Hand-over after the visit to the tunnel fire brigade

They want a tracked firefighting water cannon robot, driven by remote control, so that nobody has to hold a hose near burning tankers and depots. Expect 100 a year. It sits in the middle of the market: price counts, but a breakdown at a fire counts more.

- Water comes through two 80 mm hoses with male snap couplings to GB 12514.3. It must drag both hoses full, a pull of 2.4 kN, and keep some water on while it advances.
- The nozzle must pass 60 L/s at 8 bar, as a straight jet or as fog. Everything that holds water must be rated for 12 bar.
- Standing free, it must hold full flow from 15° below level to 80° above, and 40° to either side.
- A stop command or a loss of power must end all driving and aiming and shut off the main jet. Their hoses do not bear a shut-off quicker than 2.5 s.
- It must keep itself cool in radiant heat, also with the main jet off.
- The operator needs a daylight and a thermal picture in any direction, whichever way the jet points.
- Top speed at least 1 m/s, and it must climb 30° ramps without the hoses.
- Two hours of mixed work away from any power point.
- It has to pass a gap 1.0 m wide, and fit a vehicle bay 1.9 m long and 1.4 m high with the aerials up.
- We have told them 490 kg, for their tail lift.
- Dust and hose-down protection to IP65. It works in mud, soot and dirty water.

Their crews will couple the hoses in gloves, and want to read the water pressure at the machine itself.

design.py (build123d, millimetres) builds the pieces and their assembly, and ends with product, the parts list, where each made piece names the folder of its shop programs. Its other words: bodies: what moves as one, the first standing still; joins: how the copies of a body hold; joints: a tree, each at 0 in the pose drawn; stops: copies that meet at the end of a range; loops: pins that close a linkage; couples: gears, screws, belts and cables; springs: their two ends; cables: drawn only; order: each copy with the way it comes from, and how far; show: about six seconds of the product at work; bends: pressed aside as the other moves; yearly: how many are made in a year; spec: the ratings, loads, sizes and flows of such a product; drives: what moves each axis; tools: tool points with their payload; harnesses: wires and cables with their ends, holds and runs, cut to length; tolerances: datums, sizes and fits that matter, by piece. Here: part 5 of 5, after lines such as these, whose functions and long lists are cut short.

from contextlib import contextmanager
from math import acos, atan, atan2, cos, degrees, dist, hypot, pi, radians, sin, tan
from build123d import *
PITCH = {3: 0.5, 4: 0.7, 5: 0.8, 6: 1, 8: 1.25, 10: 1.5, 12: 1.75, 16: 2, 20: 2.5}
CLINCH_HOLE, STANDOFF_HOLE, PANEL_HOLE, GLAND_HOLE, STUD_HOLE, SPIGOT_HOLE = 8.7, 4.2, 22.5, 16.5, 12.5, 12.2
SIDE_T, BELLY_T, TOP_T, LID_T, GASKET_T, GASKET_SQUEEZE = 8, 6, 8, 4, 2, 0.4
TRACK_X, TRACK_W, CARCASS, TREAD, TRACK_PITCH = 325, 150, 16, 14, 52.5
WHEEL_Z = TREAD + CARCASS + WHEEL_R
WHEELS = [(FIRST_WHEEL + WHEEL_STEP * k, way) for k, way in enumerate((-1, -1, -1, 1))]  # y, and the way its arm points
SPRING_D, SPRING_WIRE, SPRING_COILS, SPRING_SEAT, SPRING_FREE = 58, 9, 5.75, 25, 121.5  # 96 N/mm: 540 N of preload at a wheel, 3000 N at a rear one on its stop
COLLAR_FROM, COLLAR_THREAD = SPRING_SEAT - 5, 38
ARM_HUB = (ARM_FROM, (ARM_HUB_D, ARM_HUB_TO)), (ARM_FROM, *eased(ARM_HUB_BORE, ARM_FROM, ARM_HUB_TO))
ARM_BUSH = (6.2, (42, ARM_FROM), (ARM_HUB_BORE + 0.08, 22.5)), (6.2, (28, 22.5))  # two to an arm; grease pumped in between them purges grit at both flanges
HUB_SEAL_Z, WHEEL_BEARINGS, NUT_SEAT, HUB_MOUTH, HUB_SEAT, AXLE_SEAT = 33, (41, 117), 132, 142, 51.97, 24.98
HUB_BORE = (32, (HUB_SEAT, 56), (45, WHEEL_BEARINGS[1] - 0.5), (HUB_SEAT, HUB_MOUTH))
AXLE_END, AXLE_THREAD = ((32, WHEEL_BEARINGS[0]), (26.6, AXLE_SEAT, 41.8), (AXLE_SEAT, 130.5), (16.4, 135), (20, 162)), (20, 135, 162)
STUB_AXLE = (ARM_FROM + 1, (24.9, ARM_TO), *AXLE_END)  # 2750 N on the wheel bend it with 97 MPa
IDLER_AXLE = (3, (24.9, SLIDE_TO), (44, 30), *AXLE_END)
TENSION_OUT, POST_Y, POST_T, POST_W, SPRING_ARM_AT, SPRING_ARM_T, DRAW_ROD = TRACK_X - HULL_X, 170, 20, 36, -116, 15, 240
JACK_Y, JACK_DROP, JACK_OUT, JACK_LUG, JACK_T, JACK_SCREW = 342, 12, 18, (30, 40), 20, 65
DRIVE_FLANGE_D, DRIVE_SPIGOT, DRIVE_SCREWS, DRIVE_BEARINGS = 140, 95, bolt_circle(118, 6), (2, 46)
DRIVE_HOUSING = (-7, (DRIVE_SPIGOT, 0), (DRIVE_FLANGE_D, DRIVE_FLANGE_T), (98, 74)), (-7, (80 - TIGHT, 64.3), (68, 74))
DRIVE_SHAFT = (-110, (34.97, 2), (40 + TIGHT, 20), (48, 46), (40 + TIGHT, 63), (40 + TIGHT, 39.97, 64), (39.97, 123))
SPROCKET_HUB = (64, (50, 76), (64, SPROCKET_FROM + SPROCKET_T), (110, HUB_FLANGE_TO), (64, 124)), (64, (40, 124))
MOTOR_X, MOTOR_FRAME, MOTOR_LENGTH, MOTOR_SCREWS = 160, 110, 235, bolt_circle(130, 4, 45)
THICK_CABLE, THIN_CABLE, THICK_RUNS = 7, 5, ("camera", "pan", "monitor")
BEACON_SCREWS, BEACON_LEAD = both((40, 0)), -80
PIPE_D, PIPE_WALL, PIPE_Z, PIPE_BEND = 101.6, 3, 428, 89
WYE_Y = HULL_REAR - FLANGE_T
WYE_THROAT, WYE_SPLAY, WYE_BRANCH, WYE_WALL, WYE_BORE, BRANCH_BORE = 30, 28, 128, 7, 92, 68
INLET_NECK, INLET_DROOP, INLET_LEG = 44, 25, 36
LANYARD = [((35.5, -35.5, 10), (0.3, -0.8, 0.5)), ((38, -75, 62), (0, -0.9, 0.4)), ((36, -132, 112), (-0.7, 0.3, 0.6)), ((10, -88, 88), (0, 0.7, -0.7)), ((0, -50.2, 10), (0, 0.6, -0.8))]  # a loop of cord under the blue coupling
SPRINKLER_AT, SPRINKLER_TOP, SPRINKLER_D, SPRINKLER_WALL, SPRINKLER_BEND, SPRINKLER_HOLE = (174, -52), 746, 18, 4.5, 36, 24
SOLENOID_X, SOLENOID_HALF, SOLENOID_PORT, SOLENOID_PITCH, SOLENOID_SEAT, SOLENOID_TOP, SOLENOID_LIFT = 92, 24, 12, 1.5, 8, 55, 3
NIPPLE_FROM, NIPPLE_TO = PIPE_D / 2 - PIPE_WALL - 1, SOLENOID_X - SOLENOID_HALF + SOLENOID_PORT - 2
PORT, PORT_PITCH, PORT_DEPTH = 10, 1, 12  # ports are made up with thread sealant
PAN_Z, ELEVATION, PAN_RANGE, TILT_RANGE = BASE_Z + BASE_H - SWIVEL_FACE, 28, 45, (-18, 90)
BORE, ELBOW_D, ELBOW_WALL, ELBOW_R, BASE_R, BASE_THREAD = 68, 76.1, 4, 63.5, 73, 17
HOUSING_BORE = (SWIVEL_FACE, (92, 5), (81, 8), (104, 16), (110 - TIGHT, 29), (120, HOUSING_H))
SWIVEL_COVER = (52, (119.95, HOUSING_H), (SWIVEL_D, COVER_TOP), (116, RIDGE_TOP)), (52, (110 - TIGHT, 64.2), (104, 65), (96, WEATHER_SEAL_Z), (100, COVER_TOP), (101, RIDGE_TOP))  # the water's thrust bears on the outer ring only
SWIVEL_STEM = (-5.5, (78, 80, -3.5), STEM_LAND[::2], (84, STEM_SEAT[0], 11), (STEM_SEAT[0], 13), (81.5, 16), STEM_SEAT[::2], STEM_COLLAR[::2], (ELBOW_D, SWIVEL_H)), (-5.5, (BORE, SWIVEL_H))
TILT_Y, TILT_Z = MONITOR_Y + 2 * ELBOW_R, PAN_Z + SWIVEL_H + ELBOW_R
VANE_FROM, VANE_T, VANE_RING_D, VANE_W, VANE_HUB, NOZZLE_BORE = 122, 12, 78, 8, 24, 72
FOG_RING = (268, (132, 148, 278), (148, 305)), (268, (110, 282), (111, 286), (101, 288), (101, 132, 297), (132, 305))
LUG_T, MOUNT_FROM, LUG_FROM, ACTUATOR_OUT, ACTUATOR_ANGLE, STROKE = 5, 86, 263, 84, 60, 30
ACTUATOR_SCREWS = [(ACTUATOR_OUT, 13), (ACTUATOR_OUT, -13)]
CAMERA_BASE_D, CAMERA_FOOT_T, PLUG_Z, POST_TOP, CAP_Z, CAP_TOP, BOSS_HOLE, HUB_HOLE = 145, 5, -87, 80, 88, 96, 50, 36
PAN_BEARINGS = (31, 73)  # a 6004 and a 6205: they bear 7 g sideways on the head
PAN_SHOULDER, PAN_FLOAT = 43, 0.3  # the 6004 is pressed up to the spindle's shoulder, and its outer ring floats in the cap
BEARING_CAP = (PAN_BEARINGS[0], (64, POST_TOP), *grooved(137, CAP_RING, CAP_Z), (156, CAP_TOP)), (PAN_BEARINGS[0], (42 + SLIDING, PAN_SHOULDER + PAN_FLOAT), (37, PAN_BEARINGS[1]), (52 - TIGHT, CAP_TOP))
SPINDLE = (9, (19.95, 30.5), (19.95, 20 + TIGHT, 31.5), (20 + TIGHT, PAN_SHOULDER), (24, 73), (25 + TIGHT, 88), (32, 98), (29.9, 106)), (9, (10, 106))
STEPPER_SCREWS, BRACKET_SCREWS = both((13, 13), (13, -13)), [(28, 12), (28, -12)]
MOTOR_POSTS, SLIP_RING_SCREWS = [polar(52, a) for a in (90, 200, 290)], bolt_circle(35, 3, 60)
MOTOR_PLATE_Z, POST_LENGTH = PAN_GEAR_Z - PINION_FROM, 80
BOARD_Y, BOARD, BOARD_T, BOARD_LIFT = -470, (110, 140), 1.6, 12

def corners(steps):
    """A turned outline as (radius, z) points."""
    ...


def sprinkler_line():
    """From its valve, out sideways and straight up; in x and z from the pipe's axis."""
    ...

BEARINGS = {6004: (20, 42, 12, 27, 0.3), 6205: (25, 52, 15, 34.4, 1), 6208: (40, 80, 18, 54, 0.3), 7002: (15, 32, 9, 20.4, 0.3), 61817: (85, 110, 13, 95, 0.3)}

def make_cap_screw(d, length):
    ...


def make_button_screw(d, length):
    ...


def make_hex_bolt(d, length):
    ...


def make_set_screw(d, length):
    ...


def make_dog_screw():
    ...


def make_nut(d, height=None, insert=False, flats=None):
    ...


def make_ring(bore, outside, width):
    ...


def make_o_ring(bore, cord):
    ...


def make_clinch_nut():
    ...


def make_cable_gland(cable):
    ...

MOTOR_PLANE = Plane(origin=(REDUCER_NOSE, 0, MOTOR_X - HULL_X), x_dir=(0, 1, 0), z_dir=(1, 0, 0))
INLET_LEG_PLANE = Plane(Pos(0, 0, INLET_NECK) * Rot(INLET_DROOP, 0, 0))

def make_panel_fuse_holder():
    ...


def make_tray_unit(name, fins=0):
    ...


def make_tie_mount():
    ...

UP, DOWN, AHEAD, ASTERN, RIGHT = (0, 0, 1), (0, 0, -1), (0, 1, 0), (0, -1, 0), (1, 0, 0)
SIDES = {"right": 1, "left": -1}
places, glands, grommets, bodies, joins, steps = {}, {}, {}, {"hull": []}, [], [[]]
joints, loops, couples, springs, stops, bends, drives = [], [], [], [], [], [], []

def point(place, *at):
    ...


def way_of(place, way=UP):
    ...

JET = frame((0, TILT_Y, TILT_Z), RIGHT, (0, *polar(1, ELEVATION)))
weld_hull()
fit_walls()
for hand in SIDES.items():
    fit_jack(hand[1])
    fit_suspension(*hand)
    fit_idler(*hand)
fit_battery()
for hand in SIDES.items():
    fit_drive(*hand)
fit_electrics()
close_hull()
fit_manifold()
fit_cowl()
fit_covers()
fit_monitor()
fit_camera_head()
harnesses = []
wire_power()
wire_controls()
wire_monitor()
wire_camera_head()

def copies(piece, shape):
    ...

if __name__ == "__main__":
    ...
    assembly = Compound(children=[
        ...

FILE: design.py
        *copies("Panel fuse holder", make_panel_fuse_holder()),  # Panel fuse holder
        *copies("Converter", make_tray_unit("Converter", 11)),  # Converter
        *copies("Data radio", make_tray_unit("Data radio", 6)),  # Data radio
        *copies("Video radio", make_tray_unit("Video radio", 6)),  # Video radio
        *copies("Tie mount", make_tie_mount()),  # Tie mount
        *copies("Cable gland 5", make_cable_gland(THIN_CABLE)),  # Cable gland 5
        *copies("Cable gland 7", make_cable_gland(THICK_CABLE)),  # Cable gland 7
        *copies("Clinch nut M6", make_clinch_nut()),  # Clinch nut M6
        *copies("Board standoff", make_ring(3, STANDOFF_HOLE, BOARD_LIFT)),  # Board standoff
        *copies("Panel nut M22", make_nut(22, 5)),  # Panel nut M22
        *copies("Weld nut M8", make_nut(8, 6.5, flats=14)),  # Weld nut M8
        *copies("Weld nut M10", make_nut(10, 8, flats=17)),  # Weld nut M10
        *copies("Thin nut M12", make_nut(12, 6)),  # Thin nut M12
        *copies("Jack nut M12", make_nut(12, 6)),  # Jack nut M12
        *copies("Nut M12", make_nut(12)),  # Nut M12
        *copies("Washer M20", make_ring(21, 34, 3)),  # Washer M20
        *copies("Jack screw M12x65", make_hex_bolt(12, JACK_SCREW)),  # Jack screw M12x65
        *copies("Button screw M4x10 with thread lock", make_button_screw(4, 10)),  # Button screw M4x10 with thread lock
        *copies("Button screw M6x12 with thread lock", make_button_screw(6, 12)),  # Button screw M6x12 with thread lock
        *copies("Button screw M6x14", make_button_screw(6, 14)),  # Button screw M6x14
        *copies("Button screw M8x12", make_button_screw(8, 12)),  # Button screw M8x12
        *copies("Button screw M8x16 with thread lock", make_button_screw(8, 16)),  # Button screw M8x16 with thread lock
        *copies("Button screw M8x30 with thread lock", make_button_screw(8, 30)),  # Button screw M8x30 with thread lock
        *copies("Button screw M8x35 with thread lock", make_button_screw(8, 35)),  # Button screw M8x35 with thread lock
        *copies("Button screw M10x30 with thread lock", make_button_screw(10, 30)),  # Button screw M10x30 with thread lock
        *copies("Cap screw M3x8", make_cap_screw(3, 8)),  # Cap screw M3x8
        *copies("Cap screw M4x6", make_cap_screw(4, 6)),  # Cap screw M4x6
        *copies("Cap screw M4x8", make_cap_screw(4, 8)),  # Cap screw M4x8
        *copies("Cap screw M4x10 with thread lock", make_cap_screw(4, 10)),  # Cap screw M4x10 with thread lock
        *copies("Cap screw M4x12", make_cap_screw(4, 12)),  # Cap screw M4x12
        *copies("Cap screw M5x16", make_cap_screw(5, 16)),  # Cap screw M5x16
        *copies("Cap screw M6x90", make_cap_screw(6, 90)),  # Cap screw M6x90
        *copies("Cap screw M6x100", make_cap_screw(6, 100)),  # Cap screw M6x100
        *copies("Cap screw M8x20 with thread lock", make_cap_screw(8, 20)),  # Cap screw M8x20 with thread lock
        *copies("Cap screw M8x25", make_cap_screw(8, 25)),  # Cap screw M8x25
        *copies("Cap screw M8x30", make_cap_screw(8, 30)),  # Cap screw M8x30
        *copies("Cap screw M10x25", make_cap_screw(10, 25)),  # Cap screw M10x25
        *copies("Cap screw M10x30", make_cap_screw(10, 30)),  # Cap screw M10x30
        *copies("Cap screw M10x35", make_cap_screw(10, 35)),  # Cap screw M10x35
        *copies("Cap screw M16x100", make_cap_screw(16, 100)),  # Cap screw M16x100
        *copies("Cap screw M16x120", make_cap_screw(16, 120)),  # Cap screw M16x120
        *copies("Hex bolt M6x20", make_hex_bolt(6, 20)),  # Hex bolt M6x20
        *copies("Hex bolt M12x25 with thread lock", make_hex_bolt(12, 25)),  # Hex bolt M12x25 with thread lock
        *copies("Locknut M6", make_nut(6, insert=True)),  # Locknut M6
        *copies("Locknut M12", make_nut(12, insert=True)),  # Locknut M12
        *copies("Locknut M20", make_nut(20, insert=True)),  # Locknut M20
        *copies("O-ring 75x3", make_o_ring(75, 3)),  # O-ring 75x3
        *copies("O-ring 76x2", make_o_ring(76, 2)),  # O-ring 76x2
        *copies("O-ring 90x2", make_o_ring(90, 2)),  # O-ring 90x2
        *copies("O-ring 95x3", make_o_ring(95, 3)),  # O-ring 95x3
        *copies("O-ring 100x3", make_o_ring(100, 3)),  # O-ring 100x3
        *copies("O-ring 115x2", make_o_ring(115, 2)),  # O-ring 115x2
        *copies("O-ring 133x2", make_o_ring(133, 2)),  # O-ring 133x2
        *copies("Set screw M4x5 with thread lock", make_set_screw(4, 5)),  # Set screw M4x5 with thread lock
        *copies("Set screw M5x5 with thread lock", make_set_screw(5, 5)),  # Set screw M5x5 with thread lock
        *copies("Dog screw M5x10 with thread lock", make_dog_screw()),  # Dog screw M5x10 with thread lock
    ])


def thread(male, d, z0, z1, pitch=None, at=((0, 0),), plane=Plane.XY):
    return [{"male": male, "d": d, "pitch": pitch or PITCH[d], "from": point(Location(plane), *p, z0), "to": point(Location(plane), *p, z1)} for p in at]


def made(folder, material, finish, threads=None):
    return {"folder": folder, "material": material, "finish": finish, **({"threads": threads} if threads else {})}


def bought(name, finish=None, grams=None, threads=None, **more):
    return {key: value for key, value in {"bought": name, "finish": finish, "grams": grams, "threads": threads, **more}.items() if value}


def seats(outline, band, *heights):
    """A tolerance band on the size as drawn, for the steps of a turned outline at these heights."""
    return [{"at": [0, next(r for r, end in corners(outline) if end > z), z], "size": band} for z in heights]


def shoulders(*points):
    """Turned shoulders that set an end room, each by a radius and its height."""
    return [{"at": [0, r, z], "place": 0.05} for r, z in points]


FITS = {
    "Stub axle": seats(STUB_AXLE, "js6", 50), "Road wheel": seats(HUB_BORE, "JS7", 50, 125), "Wheel spacer": [{"at": [0, 14.5, WHEEL_BEARINGS[1]], "place": 0.1}],
    "Idler axle": seats(IDLER_AXLE, "js6", 50), "Idler wheel": seats(HUB_BORE, "JS7", 50, 125),
    "Arm bush": seats(ARM_BUSH[0], "js7", 17), "Arm hub": seats(ARM_HUB[1], "JS7", 17),
    "Drive shaft": seats(DRIVE_SHAFT, "js6", -10, 10, 55, 120), "Drive housing": seats(DRIVE_HOUSING[1], "JS7", 30), "Sprocket hub": seats(SPROCKET_HUB[1], "H7", 100),
    "Swivel stem": seats(SWIVEL_STEM[0], "js6", 22), "Swivel housing": seats(HOUSING_BORE, "JS7", 22) + seats(HOUSING_BORE, "H7", 59),
    "Swivel cover": seats(SWIVEL_COVER[1], "JS7", 58) + seats(SWIVEL_COVER[0], "js7", 58),
    "Bearing cap": seats(BEARING_CAP[1], "JS7", 37, 80) + shoulders((20, PAN_SHOULDER + PAN_FLOAT), (22, PAN_BEARINGS[1])),
    "Pan spindle": seats(SPINDLE[0], "js6", 37, 80) + shoulders((11, PAN_SHOULDER), (14, PAN_BEARINGS[1] + BEARINGS[6205][2])),
}
MILD, STRUCTURAL, STAINLESS, ALUMINIUM = "mild steel S235", "structural steel S355", "stainless steel 304", "aluminium 6061-T6"
BLACK, GREY, LIGHT_GREY, RED = "#17181a paint", "#8b9190 paint", "#a3a8a7 paint", "#c8161d paint"
ZINC, BRIGHT, ANODISED, RUBBER = "zinc steel", "stainless steel", "aluminium", "black rubber"
DAMPER = "coil-over damper, 165 between bushed eyes of 16, 45 stroke"
REDUCER = "hypoid reducer 35:1, 300 N m, hollow output 35"
DRIVE_MOTOR = "brushless servo motor 48 V 1800 W 5.7 N m at 3000 rpm, 3600 rpm top speed, with encoder and 10 N m spring brake"
GEARMOTOR = "geared DC motor 24 V 60 W 32:1, 5 N m, 3 A, IP67, with suppression and absolute multi-turn encoder over 640 motor turns"
LINEAR_ACTUATOR = "linear screw actuator 24 V 15 W 600 N, 30 stroke, with potentiometer"
STEPPER = "worm-geared stepper 24 V 6 W 50:1, 2.2 N m, with CAN driver, encoder and home input"
SLIP_RING = "capsule slip ring 22, 12 ways of 2 A"
BEACON = "explosion-proof beacon and sounder 24 V 5 W"
GAUGE = "pressure gauge 0-25 bar with angled 6 mm tube stem"
HOSE_COUPLING = "fire hose snap coupling GB 12514.3 DN80, female half with three sprung pawls and seal, 16 bar"
SOLENOID = "stainless solenoid valve 2/2, normally closed, 24 V 10 W, 4 mm seat, 16 bar, M18 x 1.5 ports, IP67"
WATER_VALVE = "stainless wafer butterfly valve DN100 PN16 with modulating actuator 24 V 60 W, 60 N m, shutting 45 degrees in 1.5 s and the last 45 in 3 s, IP67, CAN, encoder, hand override, shut in the same way by its capacitor on loss of power"
BATTERY = "lithium battery 13S 48 V 80 Ah with BMS protection, thermistor, and a charge port behind a 20 A fuse and an ideal diode"
PANEL_THREAD = thread(True, 22, 0, -16, 1.5)

product = {
    "name": "Tracked firefighting water cannon robot",
    "yearly": 100,
    "pieces": {
        "Belly": made("belly", MILD, BLACK),
        "Bow plate": made("bow_plate", MILD, BLACK),
        "Floor rail": made("floor_rail", MILD, BLACK),
        "Hull side": made("hull_side", MILD, BLACK),
        "Hull top": made("hull_top", MILD, BLACK),
        "Recoil cheek": made("recoil_cheek", MILD, BLACK),
        "Recoil plate": made("recoil_plate", MILD, BLACK),
        "Damper boss": made("damper_boss", STAINLESS, BLACK),
        "Jack lug": made("jack_lug", MILD, BLACK),
        "Skirt lug": made("skirt_lug", MILD, BLACK),
        "Plate standoff": made("plate_standoff", MILD, BLACK),
        "Bump pin": made("bump_pin", STRUCTURAL, BLACK),
        "Eye boss": made("eye_boss", MILD, BLACK),
        "Hull lid": made("hull_lid", MILD, BLACK),
        "Hatch": made("hatch", MILD, BLACK),
        "Belly hatch": made("belly_hatch", MILD, BLACK),
        "Battery rail": made("battery_rail", MILD, BLACK),
        "Deck bridge": made("deck_bridge", MILD, BLACK),
        "Battery box": made("battery_box", MILD, BLACK),
        "Battery lid": made("battery_lid", MILD, BLACK),
        "Lid gasket": made("lid_gasket", "rubber EPDM", RUBBER),
        "Hatch gasket": made("hatch_gasket", "rubber EPDM", RUBBER),
        "Belly gasket": made("belly_gasket", "rubber EPDM", RUBBER),
        "Flange gasket": made("flange_gasket", "rubber EPDM", RUBBER),
        "Coupling gasket": made("coupling_gasket", "rubber EPDM", RUBBER),
        "Pivot pin": made("pivot_pin", STAINLESS, BLACK),
        "Spring post": made("spring_post", MILD, BLACK),
        "Damper pin": made("damper_pin", STRUCTURAL, ZINC),
        "Suspension arm": made("suspension_arm", STRUCTURAL, ZINC),
        "Arm hub": made("arm_hub", STRUCTURAL, ZINC),
        "Stub axle": made("stub_axle", STRUCTURAL, ZINC, thread(True, *AXLE_THREAD)),
        "Arm bush": made("arm_bush", "phosphor bronze", "bronze"),
        "Wheel spacer": made("wheel_spacer", MILD, ZINC),
        "Spring collar": made("spring_collar", ALUMINIUM, ANODISED, thread(False, COLLAR_THREAD, COLLAR_FROM, SPRING_SEAT, 1)),
        "Road wheel": made("road_wheel", ALUMINIUM, ANODISED),
        "Suspension spring": made("suspension_spring", "spring steel", RED),
        "Roller axle": made("roller_axle", STAINLESS, BLACK),
        "Return roller": made("return_roller", "acetal (POM)", "light grey plastic"),
        "Slide block": made("slide_block", STRUCTURAL, ZINC),
        "Slide rail": made("slide_rail", "phosphor bronze", "bronze"),
        "Spring arm": made("spring_arm", STRUCTURAL, ZINC),
        "Spring seat": made("spring_seat", ALUMINIUM, ANODISED),
        "Spring pilot": made("spring_pilot", ALUMINIUM, ANODISED),
        "Idler spring": made("idler_spring", "spring steel", BLACK),
        "Thrust pad": made("thrust_pad", STRUCTURAL, ZINC),
        "Idler axle": made("idler_axle", STRUCTURAL, ZINC, thread(True, *AXLE_THREAD)),
        "Idler wheel": made("idler_wheel", ALUMINIUM, ANODISED),
        "Side plate": made("side_plate", ALUMINIUM, LIGHT_GREY),
        "Drive housing": made("drive_housing", "steel C45", ZINC),
        "Drive shaft": made("drive_shaft", "alloy steel 42CrMo4", "blackened steel"),
        "Sprocket hub": made("sprocket_hub", "steel C45", ZINC),
        "Sprocket": made("sprocket", "wear steel 450 HB", BLACK),
        "Hub retainer": made("hub_retainer", "steel C45", ZINC),
        "Lacing bridge": made("lacing_bridge", "aluminium 5052-H32", "aluminium"),
        "Equipment tray": made("equipment_tray", "aluminium 5052-H32", "aluminium"),
        "Controller board": made("controller_board", "FR4", "green plastic"),
        "Deck": made("deck", MILD, GREY),
        "Right cowl side": made("right_cowl_side", MILD, GREY),
        "Left cowl side": made("left_cowl_side", MILD, GREY),
        "Tail hood": made("tail_hood", MILD, GREY),
        "Pipe hood": made("pipe_hood", MILD, GREY),
        "Tail panel": made("tail_panel", MILD, GREY),
        "Pedestal": made("pedestal", MILD, GREY),
        "Pedestal side": made("pedestal_side", MILD, GREY),
        "Pedestal foot": made("pedestal_foot", MILD, GREY),
        "Right shoulder cover": made("right_shoulder_cover", MILD, RED),
        "Left shoulder cover": made("left_shoulder_cover", MILD, RED),
        "Main pipe": made("main_pipe", STAINLESS, RED),
        "Riser flange": made("riser_flange", STAINLESS, RED),
        "Pipe flange": made("pipe_flange", STAINLESS, RED),
        "Swivel stem": made("swivel_stem", STAINLESS, RED),
        "Cross pipe": made("cross_pipe", STAINLESS, RED),
        "Tilt flange": made("tilt_flange", STAINLESS, RED),
        "Junction plate": made("junction_plate", STAINLESS, RED),
        "Stop lug": made("stop_lug", STAINLESS, RED),
        "Sprinkler nipple": made("sprinkler_nipple", STAINLESS, RED, thread(True, SPRINKLER_D, NIPPLE_TO - SOLENOID_PORT, NIPPLE_TO, SOLENOID_PITCH)),
        "Sprinkler pipe": made("sprinkler_pipe", STAINLESS, BLACK, thread(True, SPRINKLER_D, 0, SOLENOID_PORT, SOLENOID_PITCH, plane=Plane.YZ.offset(sprinkler_line()[0][0]))),
        "Inlet wye": made("inlet_wye", "aluminium A356", RED),
        "Monitor base": made("monitor_base", ALUMINIUM, BLACK),
        "Swivel housing": made("swivel_housing", ALUMINIUM, RED),
        "Swivel cover": made("swivel_cover", ALUMINIUM, RED),
        "Worm": made("worm", "stainless steel 420", BRIGHT),
        "Worm cap": made("worm_cap", ALUMINIUM, RED),
        "Override knob": made("override_knob", ALUMINIUM, BLACK),
        "Barrel": made("barrel", STAINLESS, RED, thread(True, 85, 94, 110, 2)),
        "Vane ring": made("vane_ring", STAINLESS, BRIGHT, thread(False, 10, VANE_FROM, VANE_FROM + VANE_T, 1)),
        "Baffle stem": made("baffle_stem", STAINLESS, BRIGHT, thread(True, 10, VANE_FROM, 132, 1)),
        "Nozzle body": made("nozzle_body", ALUMINIUM, ANODISED, thread(False, 85, 91, 109, 2)),
        "Baffle": made("baffle", STAINLESS, BRIGHT),
        "Pattern sleeve": made("pattern_sleeve", ALUMINIUM, ANODISED, thread(True, 110, 271, 284, 2)),
        "Fog ring": made("fog_ring", ALUMINIUM, BLACK, thread(False, 110, 268, 282, 2)),
        "Actuator mount": made("actuator_mount", STAINLESS, BRIGHT),
        "Sleeve lug": made("sleeve_lug", STAINLESS, BRIGHT),
        "Camera foot": made("camera_foot", STAINLESS, BRIGHT),
        "Camera column": made("camera_column", STAINLESS, BRIGHT),
        "Column floor": made("column_floor", STAINLESS, BRIGHT),
        "Pan spindle": made("pan_spindle", STAINLESS, BRIGHT),
        "Tilt boss": made("tilt_boss", STAINLESS, BRIGHT),
        "Bearing cap": made("bearing_cap", STAINLESS, BRIGHT),
        "Pan motor plate": made("pan_motor_plate", STAINLESS, BRIGHT),
        "Tilt shaft": made("tilt_shaft", STAINLESS, BRIGHT),
        "Pod tube": made("pod_tube", STAINLESS, BRIGHT),
        "Pod back": made("pod_back", STAINLESS, BRIGHT),
        "Pod hub": made("pod_hub", STAINLESS, BRIGHT),
        "Shade post": made("shade_post", STAINLESS, BRIGHT),
        "Pod bezel": made("pod_bezel", STAINLESS, BRIGHT),
        "Right sunshade": made("right_sunshade", STAINLESS, BRIGHT),
        "Left sunshade": made("left_sunshade", STAINLESS, BRIGHT),
        "Tilt motor bracket": made("tilt_motor_bracket", STAINLESS, BRIGHT),
        "Column lid": made("column_lid", STAINLESS, BRIGHT),
        "Camera base": made("camera_base", STAINLESS, BRIGHT, thread(False, 140, PLUG_Z, -78, 1.5)),
        "Camera plug": made("camera_plug", ALUMINIUM, ANODISED, thread(True, 140, -84, -76, 1.5)),
        "Camera gear": made("camera_gear", "brass C360", "brass"),
        "Camera pinion": made("camera_pinion", "stainless steel 303", BRIGHT),
        "Rubber track": bought("rubber track belt 150 x 52.5 pitch x 50 links, flame-retardant CR on steel cores", RUBBER, 19000, material="rubber CR"),
        "Damper body": bought(DAMPER, BLACK, 420),
        "Damper rod": bought(DAMPER, "chrome", 180, thread(True, COLLAR_THREAD, COLLAR_FROM, SPRING_SEAT + 4, 1)),
        "Grommet": bought("grommet 18 x 24 for 3 mm sheet, EPDM", RUBBER, 4, material="rubber EPDM"),
        "Split grommet 5x20": bought("split cable grommet 5 x 20 for 3 mm sheet, EPDM", RUBBER, 4, material="rubber EPDM"),
        "Split grommet 7x20": bought("split cable grommet 7 x 20 for 3 mm sheet, EPDM", RUBBER, 4, material="rubber EPDM"),
        "Split grommet 7x25": bought("split cable grommet 7 x 25 for 3 mm sheet, EPDM", RUBBER, 6, material="rubber EPDM"),
        "Breather": bought("pressure-balance vent M16 x 1.5, IP68", BRIGHT, 18, thread(True, 16, 0, -8, 1.5)),
        "Bump stop": bought("rubber buffer ring 20 x 34 x 18, 80 Shore A", RUBBER, 15, material="rubber CR"),
        "Damper washer": bought("large washer ISO 7093 8.4 x 24 x 2, stainless", BRIGHT, 6),
        "Draw rod": bought("threaded rod DIN 976 M12 x 240, stainless", BRIGHT, 175, thread(True, 12, 0, DRAW_ROD)),
        "Roller washer": bought("large washer 8.4 x 30 x 2, stainless", BRIGHT, 10),
        "Hub cap": bought("pressed steel hub cap 52, zinc plated", ZINC, 60),
        "Grease nipple": bought("grease nipple DIN 71412 A M6, stainless", BRIGHT, 3, thread(True, 6, 0, -4.5)),
        "Reducer case": bought(REDUCER, "dark grey paint", 11000, thread(False, 10, -SIDE_T, -SIDE_T - 20, at=DRIVE_SCREWS) + thread(False, 8, 0, -18, at=MOTOR_SCREWS, plane=MOTOR_PLANE)),
        "Reducer output": bought(REDUCER, "steel", 1100),
        "Reducer input": bought(REDUCER, "steel", 250),
        "Drive motor": bought(DRIVE_MOTOR, BLACK, 10500),
        "Drive motor shaft": bought(DRIVE_MOTOR, "steel", 200),
        "Drive seal": bought("double lip shaft seal 50 x 68 x 8, NBR", RUBBER, 25, material="rubber NBR"),
        "Hub seal": bought("double lip shaft seal 32 x 52 x 7, NBR", RUBBER, 16, material="rubber NBR"),
        "Swivel seal": bought("pressure-energised rotary lip seal 80 x 92 x 7, EPDM", RUBBER, 14, material="rubber EPDM"),
        "Worm wheel": bought("throated worm wheel DIN 3975, module 2, 56 teeth, for a single-start worm 25, CuSn12, finish-bored and keywayed", "bronze", 665, material="phosphor bronze"),
        "Weather seal": bought("shaft seal 90 x 100 x 4, FKM", RUBBER, 9, material="rubber FKM"),
        "Guide band": bought("guide strip 9.5 x 1.5, carbon-filled PTFE, cut from the roll", "black plastic", 9, material="PTFE", flexible=True),
        "Worm seal": bought("shaft seal 10 x 26 x 7, NBR", RUBBER, 5, material="rubber NBR"),
        "Worm shims": bought("pack of precision shim rings DIN 988 22 x 32, 1 mm nominal, made up at assembly in steps of 0.01", "steel", 3),
        "Camera seal": bought("shaft seal 26 x 42 x 7, FKM", RUBBER, 9, material="rubber FKM"),
        "Key 10x8x70": bought("parallel key DIN 6885 A 10 x 8 x 70", "steel", 42),
        "Key 12x8x45": bought("parallel key DIN 6885 A 12 x 8 x 45", "steel", 32),
        "Key 6x6x18": bought("parallel key DIN 6885 A 6 x 6 x 18, stainless", BRIGHT, 5),
        "Circlip 85": bought("circlip DIN 471 85 x 3, stainless", BRIGHT, 36, flexible=True),
        "Bearing 7002 outer ring": bought("angular contact ball bearing 7002 AC-2RS, 15 x 32 x 9", "steel", 20),
        "Bearing 7002 inner ring": bought("angular contact ball bearing 7002 AC-2RS, 15 x 32 x 9", "steel", 10),
        "Bearing 6004 outer ring": bought("BEARING 6004"),
        "Bearing 6004 inner ring": bought("BEARING 6004"),
        "Bearing 6205 outer ring": bought("ball bearing 6205-2RS C3, 25 x 52 x 15", "steel", 85),
        "Bearing 6205 inner ring": bought("ball bearing 6205-2RS C3, 25 x 52 x 15", "steel", 45),
        "Bearing 6208 outer ring": bought("ball bearing 6208-2RS, 40 x 80 x 18", "steel", 240),
        "Bearing 6208 inner ring": bought("ball bearing 6208-2RS, 40 x 80 x 18", "steel", 130),
        "Bearing 61817 outer ring": bought("stainless ball bearing 61817-2RS, 85 x 110 x 13", BRIGHT, 160),
        "Bearing 61817 inner ring": bought("stainless ball bearing 61817-2RS, 85 x 110 x 13", BRIGHT, 110),
        "Riser elbow": bought("butt-weld elbow 90 deg 101.6 x 3, short radius", RED, 1030, material=STAINLESS),
        "Monitor elbow": bought("butt-weld elbow 90 deg 76.1 x 4, EN 10253 2D", RED, 715, material=STAINLESS),
        "Swivel inlet": bought("swivel inlet elbow DN80, 25 deg, with check flap, 16 bar", "#34383a paint", 850, thread(True, 80, INLET_LEG, INLET_LEG + 14, 2, plane=INLET_LEG_PLANE), material=ALUMINIUM),
        "Red hose coupling": bought(HOSE_COUPLING, "#a8545a paint", 900, thread(False, 80, 0, 12, 2), material=ALUMINIUM),
        "Blue hose coupling": bought(HOSE_COUPLING, "#2a3c8c paint", 900, thread(False, 80, 0, 12, 2), material=ALUMINIUM),
        "Coupling pawl": bought(HOSE_COUPLING, BRIGHT, 20, material=STAINLESS),
        "Coupling seal": bought(HOSE_COUPLING, RUBBER, 24, material="rubber EPDM"),
        "Strainer": bought("conical inlet strainer DN65, 5 mm slots, stainless", BRIGHT, 90, material=STAINLESS),
        "Water valve body": bought(WATER_VALVE, BLACK, 4200),
        "Water valve disc": bought(WATER_VALVE, BRIGHT, 750),
        "Valve actuator": bought(WATER_VALVE, BLACK, 2200),
        "Sprinkler valve": bought(SOLENOID, BLACK, 420, [port for s in (1, -1) for port in thread(False, SPRINKLER_D, s * SOLENOID_HALF, s * (SOLENOID_HALF - SOLENOID_PORT), SOLENOID_PITCH, plane=Plane.YZ)]),
        "Valve plunger": bought(SOLENOID, BRIGHT, 16),
        "Sprinkler head": bought("deflector cooling sprinkler M10 x 1, stainless", BRIGHT, 35, thread(True, PORT, 0, -8, PORT_PITCH)),
        "Drain cock": bought("drain cock M10 x 1, 16 bar, stainless", BRIGHT, 30, thread(True, PORT, 0, -7, PORT_PITCH)),
        "Pressure sensor": bought("pressure sensor 0-25 bar, 5 V, M10 x 1", BRIGHT, 80, thread(True, PORT, 0, -9, PORT_PITCH)),
        "Gauge union": bought("compression union ISO 8434-1, M10 x 1 to 6 mm tube, stainless", BRIGHT, 25, thread(True, PORT, BASE_R, 65, PORT_PITCH)),
        "Pressure gauge": bought(GAUGE, BRIGHT, 170),
        "Gauge dial": bought(GAUGE, "white paint", 8),
        "Monitor gearmotor": bought(GEARMOTOR, BLACK, 800),
        "Gearmotor shaft": bought(GEARMOTOR, "steel", 20),
        "Monitor encoder": bought(GEARMOTOR, BLACK, 70),
        "Junction box": bought("round junction box 62, IP67, stainless, with terminals", BRIGHT, 260),
        "Nozzle actuator": bought(LINEAR_ACTUATOR, BLACK, 750, thread(False, 5, MOUNT_FROM + LUG_T, MOUNT_FROM + 18, at=ACTUATOR_SCREWS)),
        "Actuator rod": bought(LINEAR_ACTUATOR, BRIGHT, 90, thread(False, 6, LUG_FROM, LUG_FROM - 14, at=[(ACTUATOR_OUT, 0)])),
        "Camera stepper": bought(STEPPER, BLACK, 260, thread(False, 3, 0, -7, at=STEPPER_SCREWS)),
        "Stepper shaft": bought(STEPPER, "steel", 8),
        "Slip ring": bought(SLIP_RING, "black plastic", 35, thread(False, 3, 0, -6, at=SLIP_RING_SCREWS)),
        "Slip ring rotor": bought(SLIP_RING, "black plastic", 6),
        "Home sensor": bought("inductive home sensor M5 x 0.5, 24 V, with lead", BRIGHT, 5, thread(True, 5, 0, -25, 0.5)),
        "Sensor locknut": bought("sensor locknut M5 x 0.5", BRIGHT, 0.5, thread(False, 5, 0, 2.5, 0.5)),
        "Home pin": bought("grooved pin ISO 8740 5 x 12", "steel", 2),
        "Stop pin": bought("grooved pin ISO 8740 5 x 20", "steel", 3),
        "Motor post": bought("hexagon spacer M4 x 80, male-female, stainless", BRIGHT, 26, thread(True, 4, POST_LENGTH, POST_LENGTH + 5) + thread(False, 4, 0, 10)),
        "Camera socket": bought("panel socket M12, 12 pins, with leads", BRIGHT, 20, thread(True, 12, 0, -9, 1)),
        "Zoom camera": bought("30x zoom block camera 24 V 5 W, RS-485 control", "black plastic", 260),
        "Thermal camera": bought("thermal camera core 24 V 3 W, RS-485 control", "black plastic", 200),
        "Glass window": bought("window 60 x 5, toughened glass", "clear", 35, material="glass"),
        "Infrared window": bought("window 60 x 5, clear zinc sulphide", "clear", 58),
        "Beacon base": bought(BEACON, "#7fae9a paint", 1300, thread(False, 6, 0, 14, at=BEACON_SCREWS)),
        "Beacon lens": bought(BEACON, "#e23c48 plastic", 250),
        "Beacon guard": bought(BEACON, BRIGHT, 120),
        "Whip antenna": bought("whip antenna with loading coil, tilting bulkhead base", "black plastic", 90, thread(True, 12, 0, -14, 1)),
        "Emergency stop button": bought("emergency stop button 22 mm, IP67, 24 V 6 A", "#b3141c plastic", 70, PANEL_THREAD),
        "Start button": bought("push button 22 mm, IP67, 24 V 2 A", BRIGHT, 45, PANEL_THREAD),
        "Charging socket": bought("charging socket 22 mm with cap, IP67, 60 V 20 A", BRIGHT, 55, PANEL_THREAD),
        "Driving camera": bought("driving camera IP68, 24 V 1 W", "black plastic", 80, PANEL_THREAD),
        "Headlamp": bought("LED headlamp IP68, 24 V 10 W", "chrome", 230, PANEL_THREAD),
        "Battery isolator": bought("battery isolator switch, IP67, 60 V 150 A", "#b3141c plastic", 160, thread(True, 22, -BELLY_T, 14, 1.5)),
        "Tail lamp": bought("LED tail lamp IP68, 24 V 1 W", "#7a1018 plastic", 40, thread(True, 12, 0, -18, 1)),
        "Towing eye": bought("eye bolt DIN 580 M12", ZINC, 170, thread(True, 12, 0, -20)),
        "Battery module": bought(BATTERY, "#27508f plastic", 27000),
        "Battery manager": bought(BATTERY, "aluminium", 450),
        "Charge diode": bought(BATTERY, "aluminium", 90),
        "Motor driver": bought("brushless servo driver 48 V 50 A, 100 A peak, CAN, with brake output", "aluminium", 800),
        "Contactor": bought("DC contactor 48 V 200 A with precharge, coil 24 V 4 W", "black plastic", 430),
        "Fuse holder": bought("fuse holder with bolt-in fuse 58 V 100 A", "black plastic", 90),
        "Minus bar": bought("insulated bus bar 60 V 150 A, four screw terminals to 25 mm2", "black plastic", 130),
        "Panel fuse holder": bought("panel fuse holder 22 mm, IP67, with fuse 10 x 38, 80 V DC 15 A", "black plastic", 40, PANEL_THREAD),
        "Converter": bought("DC-DC converter 48 V to 24 V 360 W, fused", "aluminium", 480),
        "Data radio": bought("data radio 24 V 3 W, serial, with antenna socket", "aluminium", 150),
        "Video radio": bought("video transmitter 24 V 10 W, 4 inputs, with antenna socket", "aluminium", 190),
        "Tie mount": bought("self-adhesive cable tie mount 20 x 20", "black plastic", 1),
        "Cable gland 5": bought("cable gland M16 x 1.5 for cables of 4 to 6, IP68", BRIGHT, 22, thread(True, 16, 0, -8, 1.5)),
        "Cable gland 7": bought("cable gland M16 x 1.5 for cables of 6 to 8, IP68", BRIGHT, 22, thread(True, 16, 0, -8, 1.5)),
        "Clinch nut M6": bought("CLINCH M6"),
        "Board standoff": bought("STANDOFF M3x12"),
        "Panel nut M22": bought("panel nut M22 x 1.5", BRIGHT, 10, thread(False, 22, 0, 5, 1.5)),
        "Weld nut M8": bought("weld nut DIN 929 M8", "steel", 6, thread(False, 8, 0, 6.5), material=MILD),
        "Weld nut M10": bought("weld nut DIN 929 M10", "steel", 10, thread(False, 10, 0, 8), material=MILD),
        "Thin nut M12": bought("ISO4035 M12x1", BRIGHT),
        "Jack nut M12": bought("ISO4035 M12"),
        "Nut M12": bought("ISO4032 M12"),
        "Washer M20": bought("small washer ISO 7092 21 x 34 x 3, 300 HV", ZINC, 13),
        "Jack screw M12x65": bought("ISO4017 M12x65"),
        "Button screw M4x10 with thread lock": bought("ISO7380 M4x10", BRIGHT),
        "Button screw M6x12 with thread lock": bought("ISO7380 M6x12", BRIGHT),
        "Button screw M6x14": bought("ISO7380 M6x14", BRIGHT),
        "Button screw M8x12": bought("ISO7380 M8x12", BRIGHT),
        "Button screw M8x16 with thread lock": bought("ISO7380 M8x16", BRIGHT),
        "Button screw M8x30 with thread lock": bought("ISO7380 M8x30", BRIGHT),
        "Button screw M8x35 with thread lock": bought("ISO7380 M8x35", BRIGHT),
        "Button screw M10x30 with thread lock": bought("ISO7380 M10x30", ZINC),
        "Cap screw M3x8": bought("ISO4762 M3x8", BRIGHT),
        "Cap screw M4x6": bought("ISO4762 M4x6", BRIGHT),
        "Cap screw M4x8": bought("ISO4762 M4x8", BRIGHT),
        "Cap screw M4x10 with thread lock": bought("ISO4762 M4x10", BRIGHT),
        "Cap screw M4x12": bought("ISO4762 M4x12", BRIGHT),
        "Cap screw M5x16": bought("ISO4762 M5x16", BRIGHT),
        "Cap screw M6x90": bought("ISO4762 M6x90", BRIGHT),
        "Cap screw M6x100": bought("ISO4762 M6x100", BRIGHT),
        "Cap screw M8x20 with thread lock": bought("ISO4762 M8x20"),
        "Cap screw M8x25": bought("ISO4762 M8x25"),

        "Cap screw M8x30": bought("ISO4762 M8x30"),
        "Cap screw M10x25": bought("ISO4762 M10x25", BRIGHT),
        "Cap screw M10x30": bought("ISO4762 M10x30", ZINC),
        "Cap screw M10x35": bought("ISO4762 M10x35"),
        "Cap screw M16x100": bought("ISO4762 M16x100", ZINC),
        "Cap screw M16x120": bought("ISO4762 M16x120", ZINC),
        "Hex bolt M6x20": bought("ISO4017 M6x20", BRIGHT),
        "Hex bolt M12x25 with thread lock": bought("ISO4017 M12x25"),
        "Locknut M6": bought("ISO7040 M6"),
        "Locknut M12": bought("ISO7040 M12"),
        "Locknut M20": bought("ISO7040 M20"),
        "O-ring 75x3": bought("ORING 75x3"),
        "O-ring 76x2": bought("ORING 76x2"),
        "O-ring 90x2": bought("ORING 90x2"),
        "O-ring 95x3": bought("ORING 95x3"),
        "O-ring 100x3": bought("ORING 100x3"),
        "O-ring 115x2": bought("ORING 115x2"),
        "O-ring 133x2": bought("ORING 133x2"),
        "Set screw M4x5 with thread lock": bought("ISO4026 M4x5", BRIGHT),
        "Set screw M5x5 with thread lock": bought("ISO4026 M5x5", BRIGHT),
        "Dog screw M5x10 with thread lock": bought("dog point set screw ISO 4028 M5 x 10, stainless", BRIGHT, 1, thread(True, 5, 0, -7.5)),
    },
    "bodies": bodies,
    "joins": joins,
    "tolerances": {piece: {"features": features} for piece, features in FITS.items()},
    "joints": joints,
    "stops": stops,
    "loops": loops,
    "couples": couples,
    "springs": springs,
    "bends": bends,  # the idler pushes the track's bight forward as the road wheels give it slack
    "drives": drives,
    "tools": [{"on": "Fog ring-1", "at": point(JET, 0, 0, FOG_RING[0][-1][1]), "payload_kg": 1.5}],  # the water in the nozzle
    "cables": [{"d": 3, "finish": "grey plastic", "through": [["hull", point(places["Blue hose coupling"][0], *at), way_of(places["Blue hose coupling"][0], way)] for at, way in LANYARD]}],
    "harnesses": harnesses,
    "order": steps[0],
    "show": [
        {"move": {"right track drive": -240, "left track drive": -240, "water valve": 90, "camera pan": 50, **{f"{side} sprinkler valve": SOLENOID_LIFT for side in SIDES}}, "seconds": 2},
        {"move": {"water valve": 0, "monitor pan": 40, "monitor tilt": 35, "camera pan": 20, "camera tilt": 35}, "seconds": 1.5},
        {"move": {"monitor pan": -40, "monitor tilt": -20, "nozzle sleeve": STROKE, "camera pan": -40, "camera tilt": -15}, "seconds": 2},
        {"move": {"monitor pan": 0, "monitor tilt": 0, "nozzle sleeve": 0, "camera pan": 0, "camera tilt": 0}, "seconds": 1.5},
    ],
    "spec": {
        "grams": 490000,
        "volts": 48, "watts": 3800, "ip": 65, "run_hours": 2,  # watts at full pull; the hours at a mean of 1500 W
        "mates": [["Riser flange-1", "PCD 180"]],
        "interlock": {  # the controller reads the tilt's encoder and the pressure sensor; moments are about the rear road wheels
            "drive": "water valve", "newton_metres": {"standing": 1950, "towing": 1850},
            "bar_standing_by_elevation": [[TILT_RANGE[0], 6.4], [-10, 7], [0, 8], [TILT_RANGE[1], 8]],
        },
        "loads": [
            {"on": "Nozzle body-1", "newtons": 2400, "way": way_of(JET, DOWN), "at": point(JET, 0, 0, 200)},  # recoil of 60 L/s at 8 bar
            {"on": "Swivel housing-2", "newtons": 2400, "way": ASTERN, "at": [0, TILT_Y, TILT_Z]},  # the same, fired level
            {"on": "Inlet wye-1", "newtons": 2400, "way": ASTERN, "at": [0, WYE_Y - WYE_BRANCH, PIPE_Z]},  # drag of two filled hoses; it meets the full recoil only from 29 degrees up
            {"on": "Stub axle-2", "newtons": 2750, "way": UP, "at": [TRACK_X, WHEELS[1][0], WHEEL_Z]},  # half the weight on one wheel, over a step
            *[{"in": copy, "bar": 12} for copy in ("Inlet wye-1", "Main pipe-1", "Cross pipe-1", "Nozzle body-1")],
        ],
        "flows": [{"of": "water", "bar": 12, "in": point(places[coupling][0], 24, 0, 84), "out": point(JET, 46, 0, 292), "bore": 5,
                   "open": {"water valve": 0}, "shut": {"water valve": 90}} for coupling in ("Red hose coupling", "Blue hose coupling")]
        + [{"of": "water", "bar": 12, "in": [s * (NIPPLE_FROM + 4), SPRINKLER_AT[1], PIPE_Z], "out": [s * SPRINKLER_AT[0], SPRINKLER_AT[1], SPRINKLER_TOP + 30], "bore": 2,
            "open": {f"{side} sprinkler valve": SOLENOID_LIFT}, "shut": {f"{side} sprinkler valve": 0}} for side, s in SIDES.items()],
    },
}
